We make piezoceramic components and machine small precision parts. Builders of microscope stages and laser benches ask us for a piezo stepping linear actuator, with built-in position encoder, that fits where a micrometer head sits now.

1. Volume and cost: 200 a year, at a build cost of no more than €1,200. There is no budget for moulds or press tools. One fitter builds every unit, so no force may be set by feel.
2. Motion: 30 mm of travel at 10 mm/s. The tip must not turn.
3. Force: 10 N push and pull, anywhere in the travel, with up to 10 N across the tip. With the power off it must hold 15 N.
4. Position: resolve 25 nm or finer; our controller divides one signal period by 1,000. Return within 1 µm, also after the side load changes direction.
5. Mounting: a 12.2 mm hole in plate 1 to 8 mm thick, with a nut tightened to 5 N m; a tapped M12 x 1 hole; or a split clamp for 25.1 mm (0/-0.05), 18 mm long. Loads screw into an M3 thread in the tip.
6. Size: at most 120 mm behind the mounting face, and within a 32 mm circle apart from the leads. Leads may not need room behind the body.
7. Mass: at most 300 g without leads.
8. Controller: four drive phases of -10 to +45 V, up to 800 Hz, 0.25 A peak each; 5 V for the encoder, which returns sine and cosine. Two shielded leads, 1.5 m long, end in 15-pin high-density D-sub plugs, male for the drive and female for the encoder.
9. Environment: indoors, 0 to 50 °C, beside open optics, so no oil or grease.
10. Service: the fitter must be able to open a unit and run it open without unsoldering a lead.

## Design

Positions x are measured from the rear face toward the tip.

**What the brief asks of a friction drive**

1. *Direct stepping.* At 800 Hz, 10 mm/s needs steps of 12.5 µm. Piezo legs that walk a runner can do this without screw or gear. I rate the drive at 10 N, with a 15 N peak equal to the hold. Bearing drag may therefore use up to 5 N.

**Gripping the runner**

2. *Two opposed modules of four legs.* Each leg is 2.5 x 5 mm and stands 4 mm out of its base. The inner and outer pairs take turns to grip. With legs on one side only, 70 N of preload at a friction of 0.17 slips at 12 N, below the hold. To slip only at 24 N, as two sides do, it would need 140 N, and a guide to carry it. Two friction faces slip at 2 x 0.17 x 70 = 24 N, and the preload closes through the chassis instead of loading a bearing.

3. *Alumina runner, 51 x 4 x 3 mm.* Travel takes 30 mm, the row of legs 13.9 mm and the bond 5 mm; the rest is end clearance.

4. *One module fixed, one floating.* The floating module hangs on a 0.1 mm blade of 301 strip, stiff along the travel and soft across it. A 0.7 mm leaf spring presses it on.
   - Shoulder screws run home set the spring's height, so nothing is set by feel.
   - Each end carries 35 N on an 8.1 mm arm, which gives about 600 MPa in a 5.8 mm wide leaf.
   - The rate is about 150 N/mm. Two side faces 0.03 mm out cost 9 N and the spring's own 10% costs 7 N, so with both at their limits 54 N are left, and the runner slips at 18 N. The shoulder screws' length isn't in this sum: each 0.01 mm over 1.5 mm costs another 1.5 N, so they must be ordered to a tolerance that is still to be set.
   - A coil spring with 6 mm of working length, plus 1 mm each for seat and cover, would reach a 16 mm radius and use the whole 32 mm circle.
   - From 20 to 50 °C the 12 mm of ceramic grows about 4 µm less than the steel round it, which changes the preload by less than 1 N.

5. *Modules lapped after bonding.* A leg lifts by only about 4 µm. The four pads of each module are lapped together, to one plane within 0.5 µm. Deep bases keep the leg tips in line.

**Keeping the rod's errors off the legs**

6. *A leaf in the coupling.* It is 0.3 x 2.4 x 11 mm. An offset of 0.1 mm makes about 1 N of side force, which is 50 to 55 N mm at the legs, 50 mm away at full travel. The inner pair resists 70 N x 1.9 mm = 133 N mm. The leaf buckles at no less than 88 N, over three times the slip force. Coupling and carriage are tempered 420, which grows with heat more nearly as the bonded alumina and glass do.

7. *Bearings far apart.* A PTFE-lined bush sits in the nose and a PTFE ring rides on the carriage, 33.5 mm behind it at full travel. There, 10 N across the tip loads them with 21 and 11 N, and they drag by a little over 3 N at a friction of 0.1. Two bushes inside the collar could stand only 11 mm apart. They would carry 75 N in all and drag by 7.5 N, more than the 5 N to spare. Both bearings run dry.

8. *Stops and rotation.* A 3 mm shoulder screw in a 3.05 mm chassis slot stops the rod from turning. The slot's end and the collar's floor stop it 0.5 mm beyond each end of travel. Flats on the tip let a spanner take the torque when a load is screwed on.

**Reading the tip, inside 120 mm**

9. *Scale on the carriage, which joins the rod ahead of the leaf.* On the runner, the scale would miss the leaf's stretch: about 0.8 µm at 10 N, so 1.5 µm between push and pull. The 36 mm glass scale covers the travel with 3 mm over at each end. Its pitch is 20 µm, so 1,000 divisions give 20 nm.

10. *The scale's arm passes over the legs.* It reaches 15 mm behind the coupling's fork. Placed end to end, arm and legs would make the body 121.5 mm long behind the shoulder, instead of 106.5 mm.

**A spine that runs open**

11. *The chassis carries everything.* Force goes from the legs through the 303 chassis to the collar. A load-bearing tube would have to be in place before a unit could run. Here the tube only covers, with 0.2 mm of end play, which an elastic adhesive bead fills. It is roll-wrapped carbon tube, which the program lists as phenolic laminate, about 9 g. In steel it would weigh 51 g and bring the whole to 297 g.

12. *Nose.* The M12 x 1 thread has a relief at the shoulder. At 5 N m the nut pulls with about 5,000 / (0.2 x 12) = 2,100 N. The weakest wall, round the bush, has 27.5 mm² and sees 76 MPa, or at most about 100 MPa with the nut's twist; 303 yields at 190 MPa or more.

**Power and leads**

13. *Current.* Each phase drives four leg halves of 0.44 µF, 1.76 µF in all. A sine of 27.5 V amplitude at 800 Hz draws 0.24 A.

14. *Leads leave sideways* through a slotted fitting, 6.5 mm from the rear face. The tube's notch is open to the rear, so the tube slides off forward and leaves the leads in place. A steel clamp grips the jackets and earths the shields. No wire moves with the rod.

**Making, without moulds or press tools**

- Chassis, collar, cap, nut, coupling and carriage: turned from stainless bar, then milled where needed. The chassis bore is reamed for the ring.
- Push rod: 420, turned, hardened and ground to 8 f7.
- Slide ring: turned PTFE, with its gap milled before parting.
- Module bases and cable clamp: milled 303.
- Blade, spring and encoder shim: laser-cut; the spring is then formed.
- Tube: sawn, notched and lacquered.
- Cable fitting: printed in PA12, since 200 a year won't pay for a mould.
- Boards: FR4, etched and reflowed.
- Legs: fired in-house. Pads, runner, scale and flex circuits are bought to drawing; bush, screws, sockets and plugs are bought in.

**Assembly and service**

1. Bond and lap both modules; bond the blade to the floating one. Press the bush into the collar and size its bore with a mandrel.
2. Build the moving link and slide it into the chassis from the front, its pin along the open slot.
3. Fit the junction board, both modules, then the spring with its shoulder screws run home.
4. Add shim and encoder board. Lay in the finished leads from above, plug them in and clamp them.
5. Slip the collar on, run the unit in, turn the encoder board for the largest signal and tighten it.
6. Take the collar off again, then fit cap, tube, adhesive bead, collar, nut and label.

For service, cut the bead, take out the collar's screws, and slide collar and tube off over the rod. To run the unit open, put the collar back on alone, since it holds the front bearing.

**Check against the brief**

The model that follows still lacks the second scale with its sensor and averaging circuit, and the narrower legs; both hold up its release.

1. Cost: not costed; parts and the fitter's hours must be priced against the €1,200 before release. Bar stock, laser-cut strip, the printed fitting and stock connectors serve it. No force is set by feel: met.
2. Travel 30 mm: met. Speed: to be tested, since it needs the full 12.5 µm step. Rotation: open. The pin's 0.05 mm play in its slot, about 6.8 mm off the axis, lets the tip turn by 0.4 degrees in all; it isn't zero. The buyer must be asked whether that is allowed; if not, pin and slot must be paired with less play.
3. Thrust: to be tested. With the side load at full travel it needs a little over 13 N of the 15 N peak. Hold: to be tested on every unit at 15 N; a preload of 54 N gives 18 N, but only at the friction of 0.17 and with shoulder screws true to length.
4. Resolution 20 nm: met. Return within 1 µm under a steady side load: to be tested. After a reversed side load: missed. The scale lies 4.9 mm off the axis, and bearing play shifts the reading by about 3 µm each way. A second scale and sensor must sit equally far below the axis, and the unit must send the mean of both positions as one sine and cosine, so that the tilt cancels; raw signals, if added, would wipe each other out at a shift of 5 µm, which the limits of the fits nearly allow. Room for scale, sensor and circuit, the slide ring's new shape and the cost have to be worked out.
5. Mounting and M3 tip: met. The 12.5 mm nose takes 8 mm plate and the 4 mm nut, and the collar offers a clamp 25.1 x 18 mm. In 1 mm plate the relief leaves the nut about 2.7 mm of thread.
6. Size: met, 106.5 mm behind the face. The fitting's corners reach a 27.6 mm circle. Leads leave at the side and their sleeves end ahead of the rear face, but they lean back by up to 15 degrees, so the cables must be turned sideways or forward from there.
7. Mass: met, 255 g.
8. Controller: connectors and leads met. Current: missed at full drive. A sine at the legs' nominal capacitance leaves only 3% to spare, and capacitance rises with voltage and temperature by more than that. The legs must be made narrower, sized from the capacitance measured at full voltage and 50 °C; this may cost thrust, and their roots must be checked for the higher stress when the runner slips.
9. No lubricant: met. 0 to 50 °C: bonds to be tested. There is no wiper or seal, and dry wear life is to be tested.
10. Opening without unsoldering: met, at the price of a new adhesive bead.

One more point is open: if friction rises to 0.3, the runner slips only at 42 N, and an overload strains the legs harder, with 6 MPa of tension at their roots instead of 2. The check of the narrower legs' roots must cover this case too, against the ceramic's strength.

design.py (build123d, millimetres) builds the pieces and their assembly, and ends with product, the parts list, where each made piece names the folder of its shop programs. Its other words: bodies: what moves as one, the first standing still; joins: how the copies of a body hold; joints: a tree, each at 0 in the pose drawn; flexible: thin and springy; cables: drawn only; order: each copy with the way it comes from, and how far; show: about six seconds of the product at work; stands: false if it is held, hung or bolted down; mounted: what a wall, door or bench holds; beside: lies by the product; yearly: how many are made in a year; spec: the ratings, loads, sizes and flows of such a product; drives: what moves each axis; tools: tool points with their payload; tolerances: datums, sizes and fits that matter, by piece. Part 1 of 2:

FILE: design.py
"""Piezo stepping linear actuator with encoder: 30 mm travel, 10 N, 10 mm/s.

Two opposed modules of four piezo legs walk a ceramic runner, which carries the push rod.
The actuator's own frame has X along the rod from the rear face, and Z toward the cable exits.
"""
from math import atan, cos, degrees, radians, sin, sqrt, tan

from build123d import *

# ---- Travel and pose
TRAVEL = 30
OVERRUN = 0.5  # to the hard stop at each end
ROD_OUT_MIN = 2.5
STROKE = 19
ROLL = 25

# ---- Threads: major diameter, pitch, tap drill
M1_6, M2, M3, M12_FINE = (1.6, 0.35, 1.25), (2, 0.4, 1.6), (3, 0.5, 2.5), (12, 1, 11)
M1_6_CLEAR, M2_CLEAR = 1.8, 2.2
EDGE = 0.3  # broken edges and lead-ins

# ---- Housing
LENGTH = 119
TUBE_D = 25
TUBE_BORE = 23
SEAT_D, CUP_D = 22.87, 22.9  # the chassis, which the tube slides over, and its pilot fit in the collar
CAP_T = 3.5
CAP_STEP = 1.5
KEY_TOP, KEY_PLAY, KEY_RELIEF, KEY_FOOT = 10.9, 0.05, 2.5, 8.2  # the cap's key in the tube's notch
CAP_RECESS_D, CAP_RECESS = 8, 2  # room for the runner's tail
COLLAR_D, COLLAR_L = 25.1, 18  # clamping face, 0/-0.05
NOSE_L, NOSE_CHAMFER = 12.5, 0.7  # M12 x 1 mounting thread; its nut is tightened to 5 N m, and the nose bears 15
NOSE_RELIEF, NOSE_RELIEF_D = 2, 10.6  # lets the nut or a tapped bracket run up to the shoulder
NOSE_BORE = 8.2
CUP_DEPTH = 14  # the collar takes the chassis this deep; its floor is the front stop
SHOULDER_X = LENGTH - NOSE_L
COLLAR_X = SHOULDER_X - COLLAR_L
TUBE_PLAY = 0.2  # at the collar, so that cap and collar seat on the chassis and never on the tube
TUBE_L = COLLAR_X - CAP_T - TUBE_PLAY
END_CIRCLE = 19.5  # three M2 screws at each end, one on the cable side
END_SCREWS = [(END_CIRCLE / 2 * sin(radians(a)), END_CIRCLE / 2 * cos(radians(a))) for a in (0, 120, 240)]
HEAD_BORE_D, HEAD_BORE = 4.2, 2.3
END_TAP, END_DRILL = 5.6, 7
NUT_D, NUT_T, NUT_FACE_D, NUT_CONE = 22, 4, 17, 1.7  # slotted nut in the sizes of DIN 981 KM1, for a hook spanner
NUT_SLOTS, NUT_SLOT_W, NUT_SLOT_DEPTH, NUT_SLOT_R = 4, 3, 2, 1  # round corners
NUT_GAP, NUT_TURN = 3.5, 16  # where the nut stands on the nose
LABEL_X, LABEL_L, LABEL_ARC, LABEL_T, LABEL_TURN = 12.3, 35, 56, 0.1, 3

# ---- Push rod and its guide
# The moving link runs dry on two PTFE bearings: the bush in the nose, and a ring on the carriage 33.5 mm or more behind it.
ROD_D = 7.98  # 8 f7
FLATS_AF, FLATS_L = 7, 2.5
TIP_TAP, TIP_DRILL = 6, 7.5  # M3 for the load
FLOOR_X = COLLAR_X + CUP_DEPTH
ROD_X = FLOOR_X - OVERRUN - TRAVEL  # the rod's rear end in its rear position
ROD_L = LENGTH + ROD_OUT_MIN - ROD_X
PILOT_D, PILOT_DEPTH, STUD_TAP, STUD_DRILL = 5, 2, 7.5, 8.5  # in the rod's rear end
BUSH_BORE, BUSH_SEAT, BUSH_L = 8, 9, 5  # the bore is sized with a mandrel after pressing
BUSH_TIGHT, BUSH_SUNK, BUSH_EDGE = 0.02, 0.5, 0.15
BUSH_X = LENGTH - BUSH_SUNK - BUSH_L
FIT = 0.02  # play of pilots and bearings

# ---- Coupling, carriage, runner and scale, measured back from the rod's rear end
STUD_L, STUD_RELIEF, STUD_RELIEF_D = 6.3, 1, 2.3
PILOT_L = PILOT_DEPTH - 0.2
FLANGE_T, SHANK_L = 1, 4
# The leaf lets the runner follow the legs: 0.1 mm of offset puts 55 N mm on them, where the inner pair holds 133.
# It buckles at 100 N, four times the slip force
LEAF_L, LEAF_T, LEAF_H, LEAF_R = 11, 0.3, 2.4, 0.8
FORK_D, FORK_L, FORK_R, RUNNER_GRIP, GLUE_GAP = 6.4, 6, 0.8, 5, 0.05
LEAF_BACK = FLANGE_T + SHANK_L + LEAF_L
FORK_BACK = LEAF_BACK + FORK_L
RUNNER_L, RUNNER_T, RUNNER_W = 51, 3, 4
RUNNER_EDGE = FORK_R  # its chamfers clear the fork's round corners
SCALE_L, SCALE_W, SCALE_T = 36, 4, 0.5
CARRIAGE_D, CARRIAGE_BORE, ARM_UNDER, ARM_TOP = 10.6, 7, 3.1, 4.4
ARM_BACK = FLANGE_T + SCALE_L
RING_SEAT, RING_L, RING_GAP, RING_TAB_W, RING_TAB_L, RING_PLAY = 9, 3, 5.2, 2.5, 1, 0.05
PIN_D, PIN_L, PIN_THREAD, PIN_HEAD = 3, 4, 4, (5, 2)
PIN_BACK, PIN_FLAT, PIN_HOLE = FLANGE_T + SHANK_L / 2, 4.6, 2.05

# ---- Drive modules
DRIVE_X = 42
# A leg stands LEG_H out of its pocket, and grows by 4 um. Under the preload, leg and base give 0.8 um of that at most.
# When the runner slips, a leg's root sees 2 MPa of tension at a friction of 0.17, and 6 MPa at 0.3
LEGS, LEG_PITCH, LEG_T, LEG_W, LEG_H = 4, 3.8, 2.5, 5, 4
POCKET, POCKET_R = 0.5, 0.5
PAD_T, PAD_LAND = 0.5, 1.9
LAP_STOCK, LAP_FLAT = 0.05, 0.0005  # a bonded module's four pads are lapped as one: by so much, and to one plane within so much
BASE_L, BASE_W, BASE_T, BASE_R = 17, 8, 2, 2
BASE_BACK = 2.4  # how far the fixed base's back and the floating base's ribs stand out of the chassis
LEG_TIP = RUNNER_T / 2 + PAD_T
LEG_ROOT = LEG_TIP + LEG_H
SIDE = LEG_ROOT + BASE_T  # the chassis' side faces
LEG_XS = [(k - (LEGS - 1) / 2) * LEG_PITCH for k in range(LEGS)]
BASE_SPAN, EARS_L, EAR_T, EAR_BORE_D = 22, 27, 1, 3.3
DRIVE_SPAN = 28  # between the adjusting screws
TROUGH_W = 6  # between the floating base's ribs
BLADE_T, BLADE_FREE, BLADE_SCREWS, BLADE_ARM, BLADE_BAR = 0.1, 3.5, 8, 3.4, 2
BLADE_RELIEF, BLADE_RELIEF_L = 0.5, 5  # the chassis is cut away under the blade's free length
SPRING_T, SPRING_W, SPRING_END_W, SPRING_R, SPRING_HOLE = 0.7, 5.8, 4.4, 3, 2.8
SPRING_FLAT, SPRING_WIDE, SPRING_KNEE, SPRING_TAPER = 4, 5, 10.5, 11.5  # from its middle
SHOULDER_D, SHOULDER_L, SHOULDER_THREAD, SHOULDER_HEAD = 2.5, 1.5, 2, (4.2, 1.4)  # the adjusting screws
SPRING_RISE = SHOULDER_L - BLADE_T - SPRING_T
SPRING_ANGLE = degrees(atan(SPRING_RISE / (SPRING_KNEE - SPRING_FLAT)))
# The screws' heads bear on the leaf with their inner edges. Bent 3.5 degrees further, it presses with 70 N at 610 MPa;
# each is checked to 10% at its working height, under such heads.
# At a friction of 0.17 the runner then slips at 24 N, against 15 N of rated hold
SPRING_FREE = 3.5
FLEX_T, FLEX_TAIL_W, FLEX_R, FLEX_IN, FLEX_PLAY = 0.15, 3, 0.5, 2, 0.1
FLEX_END_T = 0.3  # the tail's end, as a standard FPC socket of 0.5 mm pitch takes it

# ---- Chassis
CHASSIS_X = CAP_T + CAP_STEP
BORE_D, BORE_X, TAIL_BORE_D, DRILL_POINT = 11, 30.5, 6, 140  # the bore is reamed H7 for the slide ring
TOP, BOTTOM = 7, 7.5
FLATS_X = (24, 84)
DECK, DECK_X = 4, 29
POST_W, POST_X, POST_R = 3.8, 10, 1
PILOT_PLAY, FLOAT_PLAY, WINDOW_FLOOR = 0.1, 0.6, 3
WINDOWS = {side: (BASE_L + play, BASE_W + play) for side, play in ((-1, PILOT_PLAY), (1, FLOAT_PLAY))}
RELIEF_X = DRIVE_X + (BASE_L - BLADE_RELIEF_L) / 2 + BLADE_FREE
TAIL_SLOT_W, TAIL_SLOT_FLOOR = 4, 5.3
STOP_SLOT_W, CHANNEL_W = PIN_D + 0.05, 5.6
STOP_X = ROD_X - PIN_BACK - OVERRUN  # the slot's end is the rear stop
GROOVE_Y, GROOVE_W, GROOVE_FLOOR, GROOVE_X = -6.45, 1.5, 5, 60
SENSOR_X, SENSOR_WINDOW, SENSOR_WINDOW_R = 68, (6, 5), 1.6
SMALL_TAP, SMALL_DRILL = 3.3, 4.5

# ---- Cables
EXIT_X, EXIT_PITCH = 6.5, 7
SENSOR_CABLE_D, MOTOR_CABLE_D = 3, 2.5
EXITS = [(-EXIT_PITCH / 2, SENSOR_CABLE_D), (EXIT_PITCH / 2, MOTOR_CABLE_D)]
SENSOR_CORES, MOTOR_CORES = (8, 0.4, 0.8), (5, 0.6, 1.2)  # number, diameter, pitch at the plug
CABLE_R = 9  # three diameters
BED_XS, SQUEEZE = (11, 25), 0.25  # bed and clamp each take this off the jackets, 17 and 20% in all
CLAMP_X, CLAMP_W, CLAMP_L, CLAMP_H, CLAMP_EAR, CLAMP_HUMP, CLAMP_SPAN = 18, 5, 18.4, 2.6, 1.7, 11, 14.4
NOTCH_W, NOTCH_L, NOTCH_R = 12, 5.5, 1.6
FITTING_PLAY, FITTING_LIP, FITTING_LIP_T = 0.1, 1.2, 1
SLEEVE_R = 45
SENSOR_SLEEVE, MOTOR_SLEEVE = (4.2, 3.7, 15), (3.5, 3.1, 13)  # across at the foot and at the tip, degrees of bend
HOOD_L, HOOD_W, HOOD_H, HOOD_TAIL_W, HOOD_TAPER, HOOD_R, HOOD_EDGE = 34, 31, 15, 12, 16, 5, 1
SHELL_W, SHELL_H, SHELL_L, SHELL_R, SHELL_ANGLE = 17.3, 7.9, 6, 2.5, 80  # D-sub shell size E, 16.3 over its rounded corners
SHELL_T, SHELL_PLAY = 0.4, 0.25
CONTACT_D, CONTACT_PITCH, CONTACT_ROWS = 0.76, 2.29, 1.98
JACK_SPAN, JACK_D, JACK_KNOB_D, JACK_KNOB_X = 25, 2.8, 5, 3

# ---- Boards
BOARD_T, BOARD_W, BOARD_R, SHIM_T = 0.8, 11.2, 1, 0.2
JUNCTION_XS = (29.5, 56.2)
JUNCTION_SCREWS = [(37.5, 3.6), (54, -3.9)]  # the slide ring passes under the front one's tip
ENCODER_XS = (61.3, 83)
ENCODER_SCREWS = [(63.5, 3.6), (80.8, -3.6)]
MOTOR_SOCKET_X, MOTOR_SOCKET = 32.6, (4.5, 7.8, 1.4)
SENSOR_SOCKET_X, SENSOR_SOCKET = 73.5, (2.7, 8.6, 1.75)
FLEX_SOCKET_Y, FLEX_SOCKET = 3.3, (4.7, 3.6, 1)
SENSOR_CHIP = (4, 4, 1.2)
SOCKET_WALL, SOCKET_FLOOR, SENSOR_PLUG_L, PLUG_TIGHT = 0.7, 0.35, 3.5, 0.02
JUNCTION_TOP = TOP + BOARD_T
ENCODER_TOP = TOP + SHIM_T + BOARD_T
FLEX_LEVEL = JUNCTION_TOP + 0.4

LOW = (Align.CENTER, Align.CENTER, Align.MIN)
HIGH = (Align.CENTER, Align.CENTER, Align.MAX)


def half_section(*points):
    """The outline of a turned piece, from (x, diameter) pairs."""
    with BuildSketch() as sketch:
        Polygon(*[(x, d / 2) for x, d in points], align=None)
    return sketch.sketch


def facing(axis, at):
    """A sketch plane that looks out along +X or -X; its own x and y are the actuator's Y (or -Y) and Z."""
    return Plane((at, 0, 0), x_dir=(0, axis, 0), z_dir=(axis, 0, 0))


def flank(side, at=0):
    """A sketch plane beside the runner, centred on the drive, looking out along +Y or -Y; its own y is the actuator's Z."""
    return Plane((DRIVE_X, side * at, 0), x_dir=(-side, 0, 0), z_dir=(0, side, 0))


def spigot_outline():
    """The rear cap's pilot in the tube. Its two square corners key the tube's notch, under the cable fitting."""
    key_w = NOTCH_W - KEY_PLAY
    with BuildSketch() as sketch:
        Circle(SEAT_D / 2)
        Rectangle(key_w, KEY_TOP, align=(Align.CENTER, Align.MIN))
        with Locations((0, KEY_FOOT + KEY_RELIEF)), GridLocations(key_w + KEY_RELIEF, 0, 2, 1):
            SlotOverall(2 * KEY_RELIEF, KEY_RELIEF, rotation=90, mode=Mode.SUBTRACT)
    return sketch.sketch


def make_rear_cap():
    with BuildPart() as cap:
        revolve(half_section((0, 0), (0, TUBE_D - 2 * EDGE), (EDGE, TUBE_D), (CAP_T, TUBE_D), (CAP_T, 0)), Axis.X)
        extrude(facing(1, CAP_T) * spigot_outline(), CAP_STEP)
        chamfer(cap.edges().group_by(Axis.X)[-1], EDGE)
        with Locations(facing(1, CHASSIS_X)):
            Cylinder(CAP_RECESS_D / 2, CAP_RECESS, align=HIGH, mode=Mode.SUBTRACT)
        with Locations(facing(-1, 0)), Locations(*END_SCREWS):
            CounterBoreHole(M2_CLEAR / 2, HEAD_BORE_D / 2, HEAD_BORE)
    return cap.part


def make_tube():
    with BuildPart() as tube:
        with BuildSketch(Plane.YZ):
            Circle(TUBE_D / 2)
            Circle(TUBE_BORE / 2, mode=Mode.SUBTRACT)
        extrude(amount=TUBE_L)
        with BuildSketch():
            RectangleRounded(2 * NOTCH_L, NOTCH_W, NOTCH_R)
        extrude(amount=TUBE_D, mode=Mode.SUBTRACT)
    return tube.part


def make_front_collar():
    end, seat, thread = COLLAR_L + NOSE_L, BUSH_X - COLLAR_X, M12_FINE[0]
    with BuildPart() as collar:
        revolve(half_section((0, CUP_D + 2 * EDGE), (0, COLLAR_D), (COLLAR_L - EDGE, COLLAR_D), (COLLAR_L, COLLAR_D - 2 * EDGE),
                             (COLLAR_L, NOSE_RELIEF_D), (COLLAR_L + NOSE_RELIEF, NOSE_RELIEF_D), (COLLAR_L + NOSE_RELIEF, thread),
                             (end - NOSE_CHAMFER, thread), (end, thread - 2 * NOSE_CHAMFER), (end, BUSH_SEAT + 2 * EDGE),
                             (end - EDGE, BUSH_SEAT), (seat, BUSH_SEAT), (seat, NOSE_BORE), (CUP_DEPTH + EDGE, NOSE_BORE),
                             (CUP_DEPTH, NOSE_BORE + 2 * EDGE), (CUP_DEPTH, CUP_D), (EDGE, CUP_D)), Axis.X)
        with Locations(facing(1, COLLAR_L)), Locations(*END_SCREWS):
            CounterBoreHole(M2_CLEAR / 2, HEAD_BORE_D / 2, HEAD_BORE)
    return collar.part


def make_mounting_nut():
    bore = M12_FINE[0]
    with BuildPart() as nut:
        revolve(half_section((EDGE, bore), (0, bore + 2 * EDGE), (0, NUT_FACE_D), (NUT_CONE, NUT_D), (NUT_T - EDGE, NUT_D),
                             (NUT_T, NUT_D - 2 * EDGE), (NUT_T, bore + 2 * EDGE), (NUT_T - EDGE, bore)), Axis.X)
        with BuildSketch(Plane.YZ), PolarLocations(NUT_D / 2, NUT_SLOTS):
            RectangleRounded(2 * NUT_SLOT_DEPTH, NUT_SLOT_W, NUT_SLOT_R)
        extrude(amount=NUT_T, mode=Mode.SUBTRACT)
    return nut.part


def make_push_rod():
    stud, _, core = M3
    with BuildPart() as rod:
        revolve(half_section((0, 0), (0, ROD_D - 2 * EDGE), (EDGE, ROD_D), (ROD_L - EDGE, ROD_D), (ROD_L, ROD_D - 2 * EDGE), (ROD_L, 0)), Axis.X)
        with Locations(facing(1, ROD_L)):
            CounterSinkHole(stud / 2, stud / 2 + EDGE, TIP_TAP, 90)
            Hole(core / 2, TIP_DRILL)
        with Locations(facing(-1, 0)):
            CounterSinkHole(PILOT_D / 2, PILOT_D / 2 + EDGE, PILOT_DEPTH, 90)
            Hole(stud / 2, STUD_TAP)
            Hole(core / 2, STUD_DRILL)
        with BuildSketch(facing(1, ROD_L)):
            Circle(ROD_D)
            Rectangle(FLATS_AF, 2 * ROD_D, mode=Mode.SUBTRACT)
        extrude(amount=-FLATS_L, mode=Mode.SUBTRACT)
    return rod.part


def make_coupling():
    """Stud and pilot for the rod, flange and shank for the carriage, then the leaf, and the fork for the runner.

    The leaf is stiff along the travel and in height, and soft to offset, yaw and roll, which the legs set.
    The runner is bonded against the fork's floor, its end wall and its near wall.
    """
    stud, pilot, shank = M3[0], PILOT_D - FIT, CARRIAGE_BORE - FIT
    root, neck, leaf_mid = -FLANGE_T - SHANK_L, PILOT_L + STUD_RELIEF, LEAF_L / 2 - LEAF_BACK
    with BuildPart() as coupling:
        revolve(half_section((-FORK_BACK, 0), (-FORK_BACK, FORK_D - 2 * EDGE), (EDGE - FORK_BACK, FORK_D), (root, FORK_D), (root + EDGE, shank),
                             (-FLANGE_T, shank), (-FLANGE_T, CARRIAGE_D), (-EDGE, CARRIAGE_D), (0, CARRIAGE_D - 2 * EDGE), (0, pilot),
                             (PILOT_L - EDGE, pilot), (PILOT_L, pilot - 2 * EDGE), (PILOT_L, STUD_RELIEF_D), (neck, STUD_RELIEF_D), (neck, stud),
                             (STUD_L - EDGE, stud), (STUD_L, stud - 2 * EDGE), (STUD_L, 0)), Axis.X)
        # Flat and thread for the stop pin
        with Locations(Plane.XZ.offset(PIN_FLAT)), Locations((-PIN_BACK, 0)):
            Box(2 * SHANK_L, CARRIAGE_D, CARRIAGE_D, align=LOW, mode=Mode.SUBTRACT)
            Hole(M2[0] / 2)
        # Leaf
        with BuildSketch(), Locations((leaf_mid, 0)), GridLocations(0, LEAF_T + FORK_D, 1, 2):
            RectangleRounded(LEAF_L, FORK_D, LEAF_R)
        extrude(amount=FORK_D, both=True, mode=Mode.SUBTRACT)
        with BuildSketch(Plane.XZ), Locations((leaf_mid, 0)), GridLocations(0, LEAF_H + FORK_D, 1, 2):
            Rectangle(LEAF_L, FORK_D)
        extrude(amount=FORK_D, both=True, mode=Mode.SUBTRACT)
        # Fork
        with Locations((-LEAF_BACK, 0, RUNNER_W / 2)):
            Box(2 * FORK_L, FORK_D, FORK_D, align=(Align.MAX, Align.CENTER, Align.MIN), mode=Mode.SUBTRACT)
        with BuildSketch(Plane.XY.offset(-RUNNER_W / 2)), Locations((-FORK_BACK, GLUE_GAP / 2)):
            RectangleRounded(2 * RUNNER_GRIP, RUNNER_T + GLUE_GAP, FORK_R)
        extrude(amount=FORK_D, mode=Mode.SUBTRACT)
        with BuildSketch(Plane.XY.offset(RUNNER_W / 2)), Locations((-FORK_BACK, GLUE_GAP / 2)):
            RectangleRounded(2 * (RUNNER_GRIP + EDGE), RUNNER_T + GLUE_GAP + 2 * EDGE, FORK_R + EDGE)
        extrude(amount=-EDGE, taper=45, mode=Mode.SUBTRACT)
    return coupling.part


def make_carriage():
    """A sleeve round leaf and fork, which takes the rear bearing back to the legs. Its top runs on over them as the scale's arm.

    The scale lies against one flank of its groove, and ends at the coupling's flange.
    """
    ring = RING_TAB_L - FORK_BACK
    with BuildPart() as carriage:
        revolve(half_section((-ARM_BACK, CARRIAGE_BORE), (-ARM_BACK, CARRIAGE_D - 2 * EDGE), (EDGE - ARM_BACK, CARRIAGE_D),
                             (ring, CARRIAGE_D), (ring, RING_SEAT), (ring + RING_L + RING_PLAY, RING_SEAT), (ring + RING_L + RING_PLAY, CARRIAGE_D),
                             (-FLANGE_T, CARRIAGE_D), (-FLANGE_T, CARRIAGE_BORE + 2 * EDGE), (-FLANGE_T - EDGE, CARRIAGE_BORE)), Axis.X)
        with Locations((-FORK_BACK, 0, ARM_UNDER)):
            Box(ARM_BACK, 2 * CARRIAGE_D, CARRIAGE_D, align=(Align.MAX, Align.CENTER, Align.MAX), mode=Mode.SUBTRACT)
        with Locations((ring, 0, 0)):
            Box(RING_L, RING_TAB_W + RING_PLAY, CARRIAGE_D, align=(Align.MAX, Align.CENTER, Align.MAX), mode=Mode.SUBTRACT)
        with Locations((0, GLUE_GAP / 2, ARM_TOP)):
            Box(2 * ARM_BACK, SCALE_W + GLUE_GAP, CARRIAGE_D, align=(Align.MAX, Align.CENTER, Align.MIN), mode=Mode.SUBTRACT)
        with Locations(Plane.XZ.offset(PIN_FLAT)), Locations((-PIN_BACK, 0)):
            Box(SHANK_L, CARRIAGE_D, CARRIAGE_D, align=LOW, mode=Mode.SUBTRACT)
            Cylinder(PIN_HOLE / 2, PIN_FLAT, align=HIGH, mode=Mode.SUBTRACT)
    return carriage.part


def make_slide_ring():
    """Springs into the carriage's groove. Its gap clears scale and sensor window, and its tab keeps it from turning."""
    outside, end = BORE_D - FIT, RING_TAB_L + RING_L
    with BuildPart() as ring:
        revolve(half_section((0, RING_SEAT), (0, outside), (end, outside), (end, RING_SEAT)), Axis.X)
        with BuildSketch(Plane.YZ):
            Circle(BORE_D)
            Rectangle(RING_TAB_W, BORE_D, align=(Align.CENTER, Align.MAX), mode=Mode.SUBTRACT)
        extrude(amount=RING_TAB_L, mode=Mode.SUBTRACT)
        Box(2 * end, RING_GAP, BORE_D, align=(Align.MIN, Align.CENTER, Align.MIN), mode=Mode.SUBTRACT)
    return ring.part


def make_chassis():
    """The spine: it takes the axial load from the legs to the collar, guides the slide ring, and carries boards and cable clamp on its top."""
    front, far = FLOOR_X, TUBE_D
    cone = (BORE_D - TAIL_BORE_D) / 2 / tan(radians(DRILL_POINT / 2))
    with BuildPart() as chassis:
        revolve(half_section((CHASSIS_X, TAIL_BORE_D), (CHASSIS_X, SEAT_D - 2 * EDGE), (CHASSIS_X + EDGE, SEAT_D),
                             (front - 2 * EDGE, SEAT_D), (front, SEAT_D - 4 * EDGE), (front, BORE_D + 4 * EDGE), (front - 2 * EDGE, BORE_D),
                             (BORE_X, BORE_D), (BORE_X - cone, TAIL_BORE_D)), Axis.X)
        # Four flats
        with BuildSketch(Plane.YZ.offset(FLATS_X[0])):
            Circle(far)
            with Locations((0, (TOP - BOTTOM) / 2)):
                Rectangle(2 * SIDE, TOP + BOTTOM, mode=Mode.SUBTRACT)
        extrude(amount=FLATS_X[1] - FLATS_X[0], mode=Mode.SUBTRACT)
        # Cable deck, round the post of the cap's upper screw
        with BuildSketch(Plane.XY.offset(DECK)):
            Rectangle(2 * DECK_X, far)
            RectangleRounded(2 * POST_X, POST_W, POST_R, mode=Mode.SUBTRACT)
        extrude(amount=far, mode=Mode.SUBTRACT)
        for y, d in EXITS:
            with BuildSketch(Plane.XY.offset(DECK + SQUEEZE)), Locations((sum(BED_XS) / 2, y)):
                SlotCenterToCenter(BED_XS[1] - BED_XS[0], d)
                Rectangle(far, d, align=(Align.CENTER, Align.MAX), mode=Mode.SUBTRACT)
            revolve(axis=Axis((0, y, DECK + SQUEEZE), (1, 0, 0)), mode=Mode.SUBTRACT)
        # Open groove for the sensor cores, beside the boards, and the sensor's window
        with BuildSketch(Plane.XY.offset(GROOVE_FLOOR)), Locations(((FLATS_X[0] + GROOVE_X) / 2, GROOVE_Y)):
            SlotCenterToCenter(GROOVE_X - FLATS_X[0], GROOVE_W)
        extrude(amount=far, mode=Mode.SUBTRACT)
        with BuildSketch(), Locations((SENSOR_X, 0)):
            RectangleRounded(*SENSOR_WINDOW, SENSOR_WINDOW_R)
        extrude(amount=far, mode=Mode.SUBTRACT)
        # Windows for the fixed and the floating module, each with a slot for its flex tail, and the relief under the blade
        for side, (length, width) in WINDOWS.items():
            with BuildSketch(flank(side, WINDOW_FLOOR)):
                RectangleRounded(length, width, BASE_R)
            extrude(amount=far, mode=Mode.SUBTRACT)
            with BuildSketch(flank(side, SIDE)):
                RectangleRounded(length + 2 * EDGE, width + 2 * EDGE, BASE_R + EDGE)
            extrude(amount=-EDGE, taper=45, mode=Mode.SUBTRACT)
        with BuildSketch(flank(-1, TAIL_SLOT_FLOOR), flank(1, TAIL_SLOT_FLOOR)):
            Rectangle(TAIL_SLOT_W, far, align=(Align.CENTER, Align.MIN))
        with BuildSketch(flank(1, SIDE - BLADE_RELIEF)), Locations((DRIVE_X - RELIEF_X, 0)):
            Rectangle(BLADE_RELIEF_L, far)
        extrude(amount=far, mode=Mode.SUBTRACT)
        # Slot for the stop pin and channel for its head, open to the front
        with BuildSketch(flank(-1)), Locations((front - DRIVE_X, 0)):
            SlotCenterToCenter(2 * (front - STOP_X), STOP_SLOT_W)
            RegularPolygon(STOP_SLOT_W / 2 + 2 * EDGE, 4)
        with BuildSketch(flank(-1, SIDE)), Locations((front - DRIVE_X, 0)):
            SlotCenterToCenter(2 * (front - STOP_X), CHANNEL_W)
        extrude(amount=far, mode=Mode.SUBTRACT)
        # Tapped holes: through the walls, into the deck, and in both ends
        for side, span in ((-1, BASE_SPAN), (1, DRIVE_SPAN)):
            with BuildSketch(flank(side)), GridLocations(span, 0, 2, 1):
                Circle(M1_6[0] / 2)
        with BuildSketch(flank(1, WINDOW_FLOOR - 1)), Locations((-DRIVE_SPAN / 2, 0)), GridLocations(0, BLADE_SCREWS, 1, 2):
            Circle(M1_6[0] / 2)
        with BuildSketch(Plane.XY.offset(WINDOW_FLOOR - 1)), Locations(*JUNCTION_SCREWS, *ENCODER_SCREWS):
            Circle(M1_6[0] / 2)
        extrude(amount=far, mode=Mode.SUBTRACT)
        with Locations((CLAMP_X, 0, DECK)), GridLocations(0, CLAMP_SPAN, 1, 2):
            Cylinder(M1_6[0] / 2, SMALL_TAP, align=HIGH, mode=Mode.SUBTRACT)
            Cylinder(M1_6[2] / 2, SMALL_DRILL, align=HIGH, mode=Mode.SUBTRACT)
        with Locations(facing(-1, CHASSIS_X), facing(1, front)), Locations(*END_SCREWS):
            Cylinder(M2[0] / 2, END_TAP, align=HIGH, mode=Mode.SUBTRACT)
            Cylinder(M2[2] / 2, END_DRILL, align=HIGH, mode=Mode.SUBTRACT)
    return chassis.part


def leg_pockets():
    """They place the legs while the glue cures. Their corners are relieved."""
    length, width = LEG_T + GLUE_GAP, LEG_W + GLUE_GAP
    with BuildSketch(Plane.XY.offset(-BASE_T)) as sketch, GridLocations(LEG_PITCH, 0, LEGS, 1):
        Rectangle(length, width)
        with GridLocations(length - 2 * POCKET_R, width, 2, 2):
            Circle(POCKET_R)
    return sketch.sketch


def make_fixed_base():
    """The plinth pilots in the chassis window and carries four legs on its underside; the thick back keeps their tips in one plane."""
    with BuildPart() as base:
        with BuildSketch():
            RectangleRounded(EARS_L, BASE_W, BASE_R)
        extrude(amount=BASE_BACK)
        with Locations((0, 0, BASE_BACK)), GridLocations(BASE_SPAN, 0, 2, 1):
            CounterBoreHole(M1_6_CLEAR / 2, EAR_BORE_D / 2, BASE_BACK - EAR_T)
        with BuildSketch():
            RectangleRounded(BASE_L, BASE_W, BASE_R)
        extrude(amount=-BASE_T)
        chamfer(base.edges().group_by(Axis.Z)[0], EDGE)
        extrude(leg_pockets(), POCKET, mode=Mode.SUBTRACT)
    return base.part


def make_floating_base():
    """Two ribs keep the legs' tips in one plane. Blade and spring lie in the trough between them."""
    with BuildPart() as base:
        with BuildSketch(Plane.XY.offset(-BASE_T)):
            RectangleRounded(BASE_L, BASE_W, BASE_R)
        extrude(amount=BASE_T + BASE_BACK)
        chamfer(base.edges().group_by(Axis.Z)[0], EDGE)
        Box(2 * BASE_L, TROUGH_W, BASE_BACK, align=LOW, mode=Mode.SUBTRACT)
        extrude(leg_pockets(), POCKET, mode=Mode.SUBTRACT)
    return base.part


def make_flexure_blade():
    """Stiff along the travel and soft across it.

    Its tongue is bonded in the floating base's trough, with its shoulders at the ribs' ends. Its two arms pass either side of the front adjusting screw.
    """
    root, tip = BASE_R - BASE_L / 2 - sqrt(BASE_R ** 2 - (BASE_R - (BASE_W - TROUGH_W) / 2) ** 2), -(DRIVE_SPAN + BLADE_ARM) / 2
    with BuildPart() as blade:
        with BuildSketch():
            RectangleRounded(BASE_L, TROUGH_W - PILOT_PLAY, BASE_R / 2)
            with Locations(((root + tip) / 2, 0)):
                RectangleRounded(root - tip, BLADE_SCREWS + BLADE_ARM, BLADE_ARM / 2 - EDGE)
            with Locations((root, 0)):
                Rectangle(BLADE_BAR, TROUGH_W - PILOT_PLAY)
            with Locations((tip, 0)):
                RectangleRounded(2 * (root - BLADE_BAR - tip), BLADE_SCREWS - BLADE_ARM, BLADE_ARM / 2, mode=Mode.SUBTRACT)
            with Locations((-DRIVE_SPAN / 2, 0)), GridLocations(0, BLADE_SCREWS, 1, 2):
                Circle(M1_6_CLEAR / 2, mode=Mode.SUBTRACT)
        extrude(amount=BLADE_T)
    return blade.part


def spring_outline(stretch=0):
    """The leaf from above; in the flat each half is longer by stretch."""
    taper = SPRING_TAPER + stretch
    with BuildSketch() as sketch:
        SlotCenterToCenter(DRIVE_SPAN + 2 * stretch, SPRING_END_W)
        Polygon((taper, 0), (taper, SPRING_END_W / 2), (SPRING_WIDE, SPRING_W / 2),
                (-SPRING_WIDE, SPRING_W / 2), (-taper, SPRING_END_W / 2), (-taper, 0), align=None)
        mirror(about=Plane.XZ)
        with GridLocations(DRIVE_SPAN + 2 * stretch, 0, 2, 1):
            Circle(SPRING_HOLE / 2, mode=Mode.SUBTRACT)
    return sketch.sketch


def make_preload_spring():
    """A leaf that bears on the floating base. The adjusting screws are run home on their shoulders, and their heads hold its ends at working height."""
    half = [(SPRING_FLAT, SPRING_T / 2), (SPRING_KNEE, SPRING_RISE + SPRING_T / 2), (DRIVE_SPAN, SPRING_RISE + SPRING_T / 2)]
    with BuildPart() as spring:
        with BuildSketch(Plane.XZ):
            with BuildLine():
                FilletPolyline(*[(-x, z) for x, z in half[::-1]], *half, radius=SPRING_R + SPRING_T / 2)
                offset(amount=SPRING_T / 2)
            make_face()
        extrude(amount=SPRING_W, both=True)
        extrude(spring_outline(), SPRING_W, both=True, mode=Mode.INTERSECT)
    return spring.part


def make_cable_clamp():
    """Grips both jackets, and earths the shields that are folded back over them."""
    with BuildPart() as clamp:
        with BuildSketch(Plane.YZ):
            Rectangle(CLAMP_L, CLAMP_EAR, align=(Align.CENTER, Align.MIN))
            Rectangle(CLAMP_HUMP, CLAMP_H, align=(Align.CENTER, Align.MIN))
            for y, d in EXITS:
                with Locations((y, -SQUEEZE)):
                    Circle(d / 2, mode=Mode.SUBTRACT)
        extrude(amount=CLAMP_W / 2, both=True)
        with GridLocations(0, CLAMP_SPAN, 1, 2):
            Hole(M1_6_CLEAR / 2)
    return clamp.part


def make_cable_fitting():
    """Fills the tube's notch. Its slots are open to the front, so it goes over finished leads; the tube closes them, and holds it down by its lips."""
    width, length = NOTCH_W - 2 * FITTING_PLAY, NOTCH_L - FITTING_PLAY
    lip_x, lip_d, inside_d = CAP_STEP + FITTING_PLAY, TUBE_BORE - 2 * FITTING_PLAY, TUBE_BORE - 2 * (FITTING_PLAY + FITTING_LIP_T)
    with BuildPart() as fitting:
        revolve(half_section((lip_x, inside_d), (lip_x, lip_d), (length - EDGE, lip_d), (length, lip_d - 2 * EDGE), (length, inside_d)), Axis.X)
        Box(2 * length, width + 2 * FITTING_LIP, TUBE_D, align=LOW, mode=Mode.INTERSECT)
        with BuildSketch(Plane.XY.offset(TUBE_D / 2)):
            RectangleRounded(2 * length, width, NOTCH_R)
            Rectangle(TUBE_D, TUBE_D, align=(Align.MAX, Align.CENTER), mode=Mode.SUBTRACT)
        extrude(amount=DECK - TUBE_D / 2)
        # Room for the chassis' post, and for the cap's spigot and key
        with BuildSketch(Plane.YZ):
            Circle(inside_d / 2)
            Rectangle(EXIT_PITCH, SEAT_D)
        extrude(amount=length, mode=Mode.SUBTRACT)
        with BuildSketch(Plane.YZ):
            Circle(TUBE_BORE / 2)
            Rectangle(TUBE_D, 2 * (KEY_TOP + FITTING_PLAY))
        extrude(amount=lip_x, mode=Mode.SUBTRACT)
        with BuildSketch():
            for y, d in EXITS:
                with Locations((EXIT_X - CAP_T + length / 2, y)):
                    SlotCenterToCenter(length, d + 2 * FITTING_PLAY)
        extrude(amount=TUBE_D, mode=Mode.SUBTRACT)
    return fitting.part


def board_outline(xs, screws):
    with BuildSketch() as sketch:
        with Locations(((xs[1] - xs[0]) / 2, 0)):
            RectangleRounded(xs[1] - xs[0], BOARD_W, BOARD_R)
        with Locations(*[(x - xs[0], y) for x, y in screws]):
            Circle(M1_6_CLEAR / 2, mode=Mode.SUBTRACT)
    return sketch.sketch


def make_junction_board():
    with BuildPart() as board:
        extrude(board_outline(JUNCTION_XS, JUNCTION_SCREWS), BOARD_T)
    return board.part


def make_encoder_board():
    with BuildPart() as board:
        extrude(board_outline(ENCODER_XS, ENCODER_SCREWS), BOARD_T)
    return board.part


def make_encoder_shim():
    """Sets the sensor 1.1 mm over the scale, and keeps the board's underside off the chassis."""
    with BuildPart() as shim:
        extrude(board_outline(ENCODER_XS, ENCODER_SCREWS), SHIM_T)
        with BuildSketch(), Locations((SENSOR_X - ENCODER_XS[0], 0)):
            RectangleRounded(*SENSOR_WINDOW, SENSOR_WINDOW_R)
        extrude(amount=SHIM_T, mode=Mode.SUBTRACT)
    return shim.part


# ---- Bought parts
def make_guide_bush():
    outside = BUSH_SEAT + BUSH_TIGHT
    with BuildPart() as bush:
        revolve(half_section((0, BUSH_BORE), (0, outside), (BUSH_L, outside), (BUSH_L, BUSH_BORE)), Axis.X)
        chamfer(bush.edges().filter_by(GeomType.CIRCLE), BUSH_EDGE)
    return bush.part


def make_piezo_leg():
    """Its foot in the pocket has no electrodes."""
    with BuildPart() as leg:
        Box(LEG_T, LEG_W, LEG_H + POCKET, align=LOW)
    return leg.part


def make_friction_pad():
    """As lapped in its module. It is wider than the runner, which so never bears on its ends."""
    with BuildPart() as pad:
        Box(LEG_T, LEG_W, PAD_T, align=HIGH)
        chamfer(pad.edges().filter_by(Axis.Y).group_by(Axis.Z)[0], (LEG_T - PAD_LAND) / 2)
    return pad.part


def make_runner():
    with BuildPart() as runner:
        Box(RUNNER_L, RUNNER_T, RUNNER_W, align=(Align.MAX, Align.CENTER, Align.CENTER))
        chamfer(runner.edges().filter_by(Axis.Z), RUNNER_EDGE)
    return runner.part


def make_scale():
    with BuildPart() as glass:
        Box(SCALE_L, SCALE_W, SCALE_T, align=(Align.MAX, Align.CENTER, Align.MIN))
    return glass.part


def make_flex_circuit():
    """A frame round the legs' roots, soldered to the three electrodes on their upper sides, with a five-way tail.

    The outer legs are one group and the inner legs the other, so opposed legs grip together.
    The tail's contacts face the board, and a polyimide stiffener backs them.
    """
    tip = FLEX_SOCKET_Y + FLEX_SOCKET[1] / 2 - FLEX_IN - LEG_ROOT
    with BuildPart() as flex:
        with BuildSketch():
            RectangleRounded(BASE_L - 2 * EDGE, BASE_W - 2 * EDGE, BASE_R - EDGE)
            with Locations((0, -FLEX_PLAY)):
                Rectangle(LEG_XS[-1] - LEG_XS[0] + LEG_T + 2 * FLEX_PLAY, LEG_W + 2 * FLEX_PLAY, mode=Mode.SUBTRACT)
        extrude(amount=-FLEX_T)
        with BuildSketch(Plane.YZ) as tail:
            Polygon((LEG_W / 2, 0), (LEG_W / 2, -FLEX_T), (FLEX_LEVEL, -FLEX_T), (FLEX_LEVEL, tip),
                    (FLEX_LEVEL + FLEX_T, tip), (FLEX_LEVEL + FLEX_T, 0), align=None)
            fillet(tail.vertices().sort_by_distance((FLEX_LEVEL + FLEX_T, 0))[0], FLEX_R + FLEX_T)
            fillet(tail.vertices().sort_by_distance((FLEX_LEVEL, -FLEX_T))[0], FLEX_R)
            with Locations((FLEX_LEVEL, tip)):
                Rectangle(FLEX_END_T, FLEX_IN, align=Align.MIN)
        extrude(amount=FLEX_TAIL_W / 2, both=True)
    return flex.part


def make_flex_socket():
    """Its mouth faces +Y."""
    with BuildPart() as socket:
        Box(*FLEX_SOCKET, align=LOW)
        with Locations((0, FLEX_SOCKET[1] / 2, FLEX_LEVEL - JUNCTION_TOP)):
            Box(FLEX_TAIL_W, 2 * FLEX_IN, FLEX_END_T, align=LOW, mode=Mode.SUBTRACT)
    return socket.part


def make_motor_socket():
    """Open at the top for the plug, and toward -X for its wires."""
    length, width, height = MOTOR_SOCKET
    with BuildPart() as socket:
        Box(length, width, height, align=LOW)
        with Locations((-SOCKET_WALL, 0, SOCKET_FLOOR)):
            Box(length, width - 2 * SOCKET_WALL, height, align=LOW, mode=Mode.SUBTRACT)
    return socket.part


def make_motor_plug():
    length, width, height = MOTOR_SOCKET
    with BuildPart() as plug:
        Box(length - SOCKET_WALL, width - 2 * SOCKET_WALL + PLUG_TIGHT, height - SOCKET_FLOOR + 0.2, align=(Align.MIN, Align.CENTER, Align.MIN))
    return plug.part


def make_sensor_socket():
    """Its mouth faces -X."""
    length, width, height = SENSOR_SOCKET
    with BuildPart() as socket:
        Box(length, width, height, align=LOW)
        with Locations((-SOCKET_WALL, 0, SOCKET_FLOOR)):
            Box(length, width - 2 * SOCKET_WALL, height - 2 * SOCKET_FLOOR, align=LOW, mode=Mode.SUBTRACT)
    return socket.part


def make_sensor_plug():
    length, width, height = SENSOR_SOCKET
    with BuildPart() as plug:
        Box(length - SOCKET_WALL, width - 2 * SOCKET_WALL + PLUG_TIGHT, height - 2 * SOCKET_FLOOR, align=(Align.MIN, Align.CENTER, Align.CENTER))
        Box(SENSOR_PLUG_L - length + SOCKET_WALL, width - SOCKET_WALL, height, align=(Align.MAX, Align.CENTER, Align.CENTER))
    return plug.part


def make_encoder_sensor():
    with BuildPart() as chip:
        Box(*SENSOR_CHIP, align=HIGH)
    return chip.part


def sleeve_plane(angle):
    """Across a sleeve, so many degrees along its bend toward the rear."""
    a = radians(angle)
    return Plane((SLEEVE_R * (cos(a) - 1), 0, SLEEVE_R * sin(a)), x_dir=(cos(a), 0, sin(a)), z_dir=(-sin(a), 0, cos(a)))


def sleeve(foot_d, tip_d, bend, bore):
    with BuildPart() as tube:
        for share, d in ((0, foot_d), (0.25, foot_d), (0.5, (2 * foot_d + tip_d) / 3), (0.75, tip_d), (1, tip_d)):
            with BuildSketch(sleeve_plane(share * bend)):
                Circle(d / 2)
        loft()
        with BuildSketch(sleeve_plane(-1)):
            Circle(bore / 2)
        revolve(axis=Axis((-SLEEVE_R, 0, 0), (0, -1, 0)), revolution_arc=bend + 2, mode=Mode.SUBTRACT)
    return tube.part


def make_sensor_sleeve():
    return sleeve(*SENSOR_SLEEVE, SENSOR_CABLE_D)


def make_motor_sleeve():
    return sleeve(*MOTOR_SLEEVE, MOTOR_CABLE_D)


def make_label():
    with BuildPart() as label:
        with BuildSketch(Plane.XZ.rotated((-LABEL_ARC / 2, 0, 0))), Locations((0, TUBE_D / 2)):
            Rectangle(LABEL_L, LABEL_T, align=Align.MIN)
        revolve(axis=Axis.X, revolution_arc=LABEL_ARC)
    return label.part


def d_sub(male):
    """A 15-way high-density D-sub in its hood, from the cable's end along +X."""
    with BuildPart() as plug:
        with BuildSketch() as plan:
            Polygon((0, -HOOD_TAIL_W / 2), (HOOD_TAPER, -HOOD_W / 2), (HOOD_L, -HOOD_W / 2), (HOOD_L, HOOD_W / 2),
                    (HOOD_TAPER, HOOD_W / 2), (0, HOOD_TAIL_W / 2), align=None)
            fillet(plan.vertices().group_by(Axis.X)[1], HOOD_R)
        extrude(amount=HOOD_H / 2, both=True)
        chamfer(plug.edges().group_by(Axis.Z)[0] + plug.edges().group_by(Axis.Z)[-1], HOOD_EDGE)
        with BuildSketch(facing(1, HOOD_L)) as shell:
            Trapezoid(SHELL_W, SHELL_H, SHELL_ANGLE)
            fillet(shell.vertices(), SHELL_R)
            if male:
                socket = offset(amount=SHELL_PLAY)
                offset(amount=SHELL_T)
                add(socket, mode=Mode.SUBTRACT)
            rows = [((-1) ** row * CONTACT_PITCH / 4, row * CONTACT_ROWS) for row in (-1, 0, 1)]
            with Locations(*rows), GridLocations(CONTACT_PITCH, 0, 5, 1):
                Circle(CONTACT_D / 2, mode=Mode.ADD if male else Mode.SUBTRACT)
            with GridLocations(JACK_SPAN, 0, 2, 1):
                Circle(JACK_D / 2)
        extrude(amount=SHELL_L)
        with BuildSketch(facing(1, JACK_KNOB_X)), GridLocations(JACK_SPAN, 0, 2, 1):
            Circle(JACK_KNOB_D / 2)
        extrude(amount=HOOD_TAPER - JACK_KNOB_X)
    return plug.part


def make_motor_d_sub_plug():
    return d_sub(male=True)


def make_sensor_d_sub_plug():
    return d_sub(male=False)


def cap_screw(d, length, head_d, key):
    """ISO 4762."""
    with BuildPart() as screw:
        Cylinder(head_d / 2, d, align=LOW)
        Cylinder(d / 2, length, align=HIGH)
        chamfer(screw.edges().group_by(Axis.Z)[0] + screw.edges().group_by(Axis.Z)[-1], d / 10)
        with BuildSketch(Plane.XY.offset(d)):
            RegularPolygon(key / 2, 6, major_radius=False)
        extrude(amount=-0.55 * d, mode=Mode.SUBTRACT)
    return screw.part


def shoulder_screw(size, thread_l, shoulder_d, shoulder_l, head, key):
    """Its origin is where the shoulder seats."""
    with BuildPart() as screw:
        Cylinder(size[0] / 2, thread_l, align=HIGH)
        Cylinder(shoulder_d / 2, shoulder_l, align=LOW)
        with Locations((0, 0, shoulder_l)):
            Cylinder(head[0] / 2, head[1], align=LOW)
        chamfer(screw.edges().group_by(Axis.Z)[0] + screw.edges().group_by(Axis.Z)[-1], size[0] / 10)
        with BuildSketch(Plane.XY.offset(shoulder_l + head[1])):
            RegularPolygon(key / 2, 6, major_radius=False)
        extrude(amount=-0.7 * head[1], mode=Mode.SUBTRACT)
    return screw.part


def make_collar_screw():
    return cap_screw(M2[0], 6, 3.8, 1.5)


def make_cap_screw():
    return cap_screw(M2[0], 6, 3.8, 1.5)


def make_clamp_screw():
    return cap_screw(M1_6[0], 4, 3, 1.5)


def make_board_screw():
    return cap_screw(M1_6[0], 3, 3, 1.5)


def make_adjusting_screw():
    return shoulder_screw(M1_6, SHOULDER_THREAD, SHOULDER_D, SHOULDER_L, SHOULDER_HEAD, 1.5)


def make_stop_pin():
    """It clocks the carriage on the coupling and clamps it there; its shoulder runs in the chassis' slot."""
    return shoulder_screw(M2, PIN_THREAD, PIN_D, PIN_L, PIN_HEAD, 2)

# ---- Places
BODY = Location((0, 0, COLLAR_D / 2), (ROLL, 0, 0))
SLIDER = BODY * Pos(ROD_X + STROKE, 0, 0)
FIXED, FLOATING = BODY * flank(-1).location, BODY * flank(1).location
REAR, FRONT = BODY * facing(-1, HEAD_BORE).location, BODY * facing(1, SHOULDER_X - HEAD_BORE).location
SENSOR_CONNECTOR, MOTOR_CONNECTOR = [Location((-66, y, HOOD_H / 2), (0, 0, 180)) for y in (-17, 17)]

if __name__ == "__main__":
    leg, pad, flex, flex_socket = make_piezo_leg(), make_friction_pad(), make_flex_circuit(), make_flex_socket()
    collar_screw, rear_screw, clamp_screw, board_screw = make_collar_screw(), make_cap_screw(), make_clamp_screw(), make_board_screw()
    adjusting_screw = make_adjusting_screw()
    drive_xs, plug_x = (-DRIVE_SPAN / 2, DRIVE_SPAN / 2), SENSOR_SOCKET_X - SENSOR_SOCKET[0] / 2
    assembly = Compound(children=[
        BODY * make_chassis(),  # Chassis-1
        BODY * Pos(COLLAR_X, 0, 0) * make_front_collar(),  # Front collar-1
        BODY * Pos(BUSH_X, 0, 0) * make_guide_bush(),  # Guide bush-1
        *[FRONT * Pos(at) * collar_screw for at in END_SCREWS],  # Collar screw
        BODY * Pos(SHOULDER_X + NUT_GAP, 0, 0) * Rot(NUT_TURN, 0, 0) * make_mounting_nut(),  # Mounting nut-1
        BODY * Pos(CAP_T, 0, 0) * make_tube(),  # Tube-1
        BODY * Pos(LABEL_X, 0, 0) * Rot(LABEL_TURN, 0, 0) * make_label(),  # Label-1
        BODY * make_rear_cap(),  # Rear cap-1
        *[REAR * Pos(at) * rear_screw for at in END_SCREWS],  # Cap screw
        SLIDER * make_push_rod(),  # Push rod-1
        SLIDER * make_coupling(),  # Coupling-1
        SLIDER * make_carriage(),  # Carriage-1
        SLIDER * Pos(-FORK_BACK, 0, 0) * make_slide_ring(),  # Slide ring-1
        SLIDER * Pos(-PIN_BACK, -PIN_FLAT, 0) * Rot(90, 0, 0) * make_stop_pin(),  # Stop pin-1
        SLIDER * Pos(RUNNER_GRIP - FORK_BACK, 0, 0) * make_runner(),  # Runner-1
        SLIDER * Pos(-FLANGE_T, 0, ARM_TOP) * make_scale(),  # Scale-1
        FIXED * Pos(0, 0, SIDE) * make_fixed_base(),  # Fixed base-1
        FLOATING * Pos(0, 0, SIDE) * make_floating_base(),  # Floating base-1
        *[side * Pos(x, 0, LEG_TIP) * leg for side in (FIXED, FLOATING) for x in LEG_XS],  # Piezo leg
        *[side * Pos(x, 0, LEG_TIP) * pad for side in (FIXED, FLOATING) for x in LEG_XS],  # Friction pad
        *[side * Pos(0, 0, LEG_ROOT) * flex for side in (FIXED, FLOATING)],  # Flex circuit
        FLOATING * Pos(0, 0, SIDE) * make_flexure_blade(),  # Flexure blade-1
        FLOATING * Pos(0, 0, SIDE + BLADE_T) * make_preload_spring(),  # Preload spring-1
        *[FIXED * Pos(s * BASE_SPAN / 2, 0, SIDE + EAR_T) * board_screw for s in (-1, 1)],  # Base screw
        *[FLOATING * Pos(x, 0, SIDE) * adjusting_screw for x in drive_xs],  # Adjusting screw
        *[FLOATING * Pos(drive_xs[0], s * BLADE_SCREWS / 2, SIDE + BLADE_T) * board_screw for s in (-1, 1)],  # Blade screw
        BODY * Pos(JUNCTION_XS[0], 0, TOP) * make_junction_board(),  # Junction board-1
        BODY * Pos(MOTOR_SOCKET_X, 0, JUNCTION_TOP) * make_motor_socket(),  # Motor socket-1
        BODY * Pos(MOTOR_SOCKET_X - MOTOR_SOCKET[0] / 2, 0, JUNCTION_TOP + SOCKET_FLOOR) * make_motor_plug(),  # Motor plug-1
        *[BODY * Pos(DRIVE_X, 0, JUNCTION_TOP) * Rot(0, 0, a) * Pos(0, FLEX_SOCKET_Y, 0) * flex_socket for a in (180, 0)],  # Flex socket
        BODY * Pos(ENCODER_XS[0], 0, TOP) * make_encoder_shim(),  # Encoder shim-1
        BODY * Pos(ENCODER_XS[0], 0, TOP + SHIM_T) * make_encoder_board(),  # Encoder board-1
        BODY * Pos(SENSOR_X, 0, TOP + SHIM_T) * make_encoder_sensor(),  # Encoder sensor-1
        BODY * Pos(SENSOR_SOCKET_X, 0, ENCODER_TOP) * make_sensor_socket(),  # Sensor socket-1
        BODY * Pos(plug_x, 0, ENCODER_TOP + SENSOR_SOCKET[2] / 2) * make_sensor_plug(),  # Sensor plug-1
        *[BODY * Pos(*at, JUNCTION_TOP) * board_screw for at in JUNCTION_SCREWS],  # Board screw
        *[BODY * Pos(*at, ENCODER_TOP) * board_screw for at in ENCODER_SCREWS],  # Board screw
        BODY * Pos(CLAMP_X, 0, DECK) * make_cable_clamp(),  # Cable clamp-1
        *[BODY * Pos(CLAMP_X, s * CLAMP_SPAN / 2, DECK + CLAMP_EAR) * clamp_screw for s in (-1, 1)],  # Clamp screw
        BODY * Pos(CAP_T, 0, 0) * make_cable_fitting(),  # Cable fitting-1
        BODY * Pos(EXIT_X, EXITS[0][0], TUBE_D / 2) * make_sensor_sleeve(),  # Sensor sleeve-1
        BODY * Pos(EXIT_X, EXITS[1][0], TUBE_D / 2) * make_motor_sleeve(),  # Motor sleeve-1
        SENSOR_CONNECTOR * make_sensor_d_sub_plug(),  # Sensor D-sub plug-1
        MOTOR_CONNECTOR * make_motor_d_sub_plug(),  # Motor D-sub plug-1
    ])


def spot(x, y, z, frame=BODY):
    return list((frame * Pos(x, y, z)).position)


def way(x, y, z, frame=BODY):
    return list(((frame * Pos(x, y, z)).position - frame.position).normalized())


def via(point, direction=(1, 0, 0), frame=BODY):
    return ["housing", spot(*point, frame), way(*direction, frame)]


def cable_way(y, bend, slack, connector):
    sag, tip = CABLE_R * (1 - cos(radians(45))), sleeve_plane(bend)
    inside = [via((JACKET_X, y, DECK), (-1, 0, 0)), via((EXIT_X + CABLE_R, y, DECK), (-1, 0, 0)),
              via((EXIT_X + sag, y, DECK + sag), (-1, 0, 1)), via((EXIT_X, y, DECK + CABLE_R), (0, 0, 1)),
              via(tip.origin + (EXIT_X, y, TUBE_D / 2), tip.z_dir)]
    return inside + [via(*point, Location()) for point in slack] + [via((0, 0, 0), frame=connector)]


def cores(count, d, pitch, colours, points, plug):
    """A cable's cores run in two rows through the points (x, y, z, degrees that the rows stand up), then fan out to the ways of their plug."""
    places = [(k - (count - 1) / 2, (-1) ** k) for k in range(count)]
    return [{"d": d, "finish": f"{colour} plastic",
             "through": [via((0, n * d / 2, row * d / 2), frame=BODY * Location((x, y, z), (turn, 0, 0))) for x, y, z, turn in points]
             + [via((plug[0], n * pitch, plug[2]))]}
            for colour, (n, row) in zip(colours, places)]


def copies(name, *numbers):
    return [f"{name}-{n}" for n in numbers]


def module(base, numbers, flex):
    """Legs, pads and flex circuit go onto a base from the runner's side; pads and legs cure pressed against an optical flat.

    The bonded module is then lapped as one: LAP_STOCK comes off all four pads together, which leaves them in one plane within LAP_FLAT,
    and at their height from the face that seats the base.
    """
    inward = way(0, 0, -1, FIXED if flex == 1 else FLOATING)
    return [{"put": [base]}, {"put": copies("Piezo leg", *numbers), "from": inward, "travel": 10},
            {"put": copies("Friction pad", *numbers), "from": inward, "travel": 10},
            {"put": copies("Flex circuit", flex), "from": inward, "travel": 10}]


def put(names, direction, travel):
    return {"put": [names] if isinstance(names, str) else names, "from": direction, "travel": travel}


def thread(male, size, start, end):
    return {"male": male, "d": size[0], "pitch": size[1], "from": list(start), "to": list(end)}


JACKET_X = CLAMP_X + CLAMP_W / 2 + 1
CORES_Z = GROOVE_FLOOR + (TOP - GROOVE_FLOOR) / 2
SENSOR_PLUG_AT = (SENSOR_SOCKET_X + SENSOR_SOCKET[0] / 2 - SOCKET_WALL - SENSOR_PLUG_L, 0, ENCODER_TOP + SENSOR_SOCKET[2] / 2)
MOTOR_PLUG_AT = (MOTOR_SOCKET_X - MOTOR_SOCKET[0] / 2, 0, JUNCTION_TOP + (SOCKET_FLOOR + MOTOR_SOCKET[2]) / 2)
FORWARD, BACK, UP, DOWN, NEAR, FAR = way(1, 0, 0), way(-1, 0, 0), way(0, 0, 1), way(0, 0, -1), way(0, -1, 0), way(0, 1, 0)
TIP = spot(ROD_L, 0, 0, SLIDER)
RANGE = [-STROKE, TRAVEL - STROKE]
STAINLESS = {"material": "stainless steel 303", "finish": "stainless steel"}
SPRING_STRIP = {"material": "stainless spring steel 301", "finish": "stainless steel", "flexible": True}
TEMPERED = {"material": "stainless steel 420", "finish": "stainless steel"}
A2 = {"finish": "stainless steel", "material": "stainless steel 304"}

product = {
    "name": "Piezo stepping linear actuator, 30 mm, 10 N",
    "yearly": 200,
    "pieces": {
        "Chassis": {"folder": "chassis", **STAINLESS},
        "Front collar": {"folder": "front_collar", **STAINLESS,
                         "threads": [thread(True, M12_FINE, (COLLAR_L + NOSE_L, 0, 0), (COLLAR_L + NOSE_RELIEF, 0, 0))]},
        "Mounting nut": {"folder": "mounting_nut", **STAINLESS, "threads": [thread(False, M12_FINE, (0, 0, 0), (NUT_T, 0, 0))]},
        "Tube": {"folder": "tube", "material": "phenolic laminate", "finish": "#2b2b30 plastic"},
        "Rear cap": {"folder": "rear_cap", **STAINLESS},
        "Push rod": {"folder": "push_rod", "material": "stainless steel 420", "finish": "polished stainless steel",
                     "threads": [thread(False, M3, (PILOT_DEPTH, 0, 0), (STUD_TAP, 0, 0))]},
        # Bar sold quenched and tempered, 500 MPa: the leaf bears it, and it grows with heat nearly as glass and alumina do
        "Coupling": {"folder": "coupling", **TEMPERED, "threads": [thread(True, M3, (STUD_L, 0, 0), (PILOT_L + STUD_RELIEF, 0, 0))]},
        "Carriage": {"folder": "carriage", **TEMPERED},
        "Slide ring": {"folder": "slide_ring", "material": "PTFE", "finish": "#6b5140 plastic", "flexible": True},
        "Fixed base": {"folder": "fixed_base", **STAINLESS},
        "Floating base": {"folder": "floating_base", **STAINLESS},
        "Flexure blade": {"folder": "flexure_blade", **SPRING_STRIP},
        "Preload spring": {"folder": "preload_spring", **SPRING_STRIP},
        "Cable clamp": {"folder": "cable_clamp", **STAINLESS},
        "Cable fitting": {"folder": "cable_fitting", "material": "PA12", "finish": "black plastic"},
        "Junction board": {"folder": "junction_board", "material": "FR4", "finish": "green"},
        "Encoder board": {"folder": "encoder_board", "material": "FR4", "finish": "green"},
        "Encoder shim": {"folder": "encoder_shim", "material": "PET", "finish": "white plastic"},
        # The maker fires its own legs; pads, runner, scale and flex circuits come to drawing from specialists
        "Piezo leg": {"bought": "multilayer piezo bender actuator 2.5 x 5 x 4.5, -10 to 45 V, 2 x 0.44 uF", "material": "PZT ceramic", "finish": "#7d8a6e plastic", "grams": 0.44},
        "Friction pad": {"bought": "alumina wear pad 2.5 x 5 x 0.55, lapped to 0.5 in its module", "material": "alumina ceramic", "finish": "white plastic", "grams": 0.02},
        "Runner": {"bought": "alumina bar 51 x 4 x 3, lapped parallel within 1 um", "material": "alumina ceramic", "finish": "#efe9d8 plastic", "grams": 2.3},
        "Scale": {"bought": "glass encoder scale 36 x 4, 20 um pitch, with reference mark", "material": "glass", "finish": "chrome", "grams": 0.2},
        "Encoder sensor": {"bought": "reflective optical encoder sensor, sine and cosine, 5 V 30 mA", "finish": "black plastic", "grams": 0.05},
        "Flex circuit": {"bought": "flexible printed circuit board, polyimide, 5 ways at 0.5 mm, end stiffened to 0.3 mm", "material": "polyimide", "finish": "#c8791e plastic", "grams": 0.03, "flexible": True},
        "Flex socket": {"bought": "FPC socket, 5 ways at 0.5 mm, bottom contacts for a 0.3 mm tail, 50 V 0.5 A", "finish": "#e6dcc3 plastic", "grams": 0.03},
        "Motor socket": {"bought": "Molex Pico-EZmate header 78171-0005, 50 V 2 A", "finish": "black plastic", "grams": 0.05},
        "Motor plug": {"bought": "Molex Pico-EZmate keyed plug, 5 ways, 50 V 2 A", "finish": "white plastic", "grams": 0.05},
        "Sensor socket": {"bought": "JST SUR header SM08B-SURS-TF, 30 V 0.5 A", "finish": "#e6dcc3 plastic", "grams": 0.05},
        "Sensor plug": {"bought": "JST SUR keyed plug 08SUR-32S, 30 V 0.5 A", "finish": "white plastic", "grams": 0.05},
        "Sensor sleeve": {"bought": "adhesive-lined heat-shrink sleeve 4.8/1.6", "material": "polyolefin", "finish": "black rubber", "grams": 0.08, "flexible": True},
        "Motor sleeve": {"bought": "adhesive-lined heat-shrink sleeve 3.2/1", "material": "polyolefin", "finish": "black rubber", "grams": 0.05, "flexible": True},
        "Sensor D-sub plug": {"bought": "HD D-sub 15 female plug with hood", "finish": "#b4b6b8 plastic", "grams": 12},
        "Motor D-sub plug": {"bought": "HD D-sub 15 male plug with hood, 3 A", "finish": "#b4b6b8 plastic", "grams": 12},
        "Label": {"bought": "self-adhesive polyester label 35 x 12", "material": "PET", "finish": "white plastic", "grams": 0.06, "flexible": True},
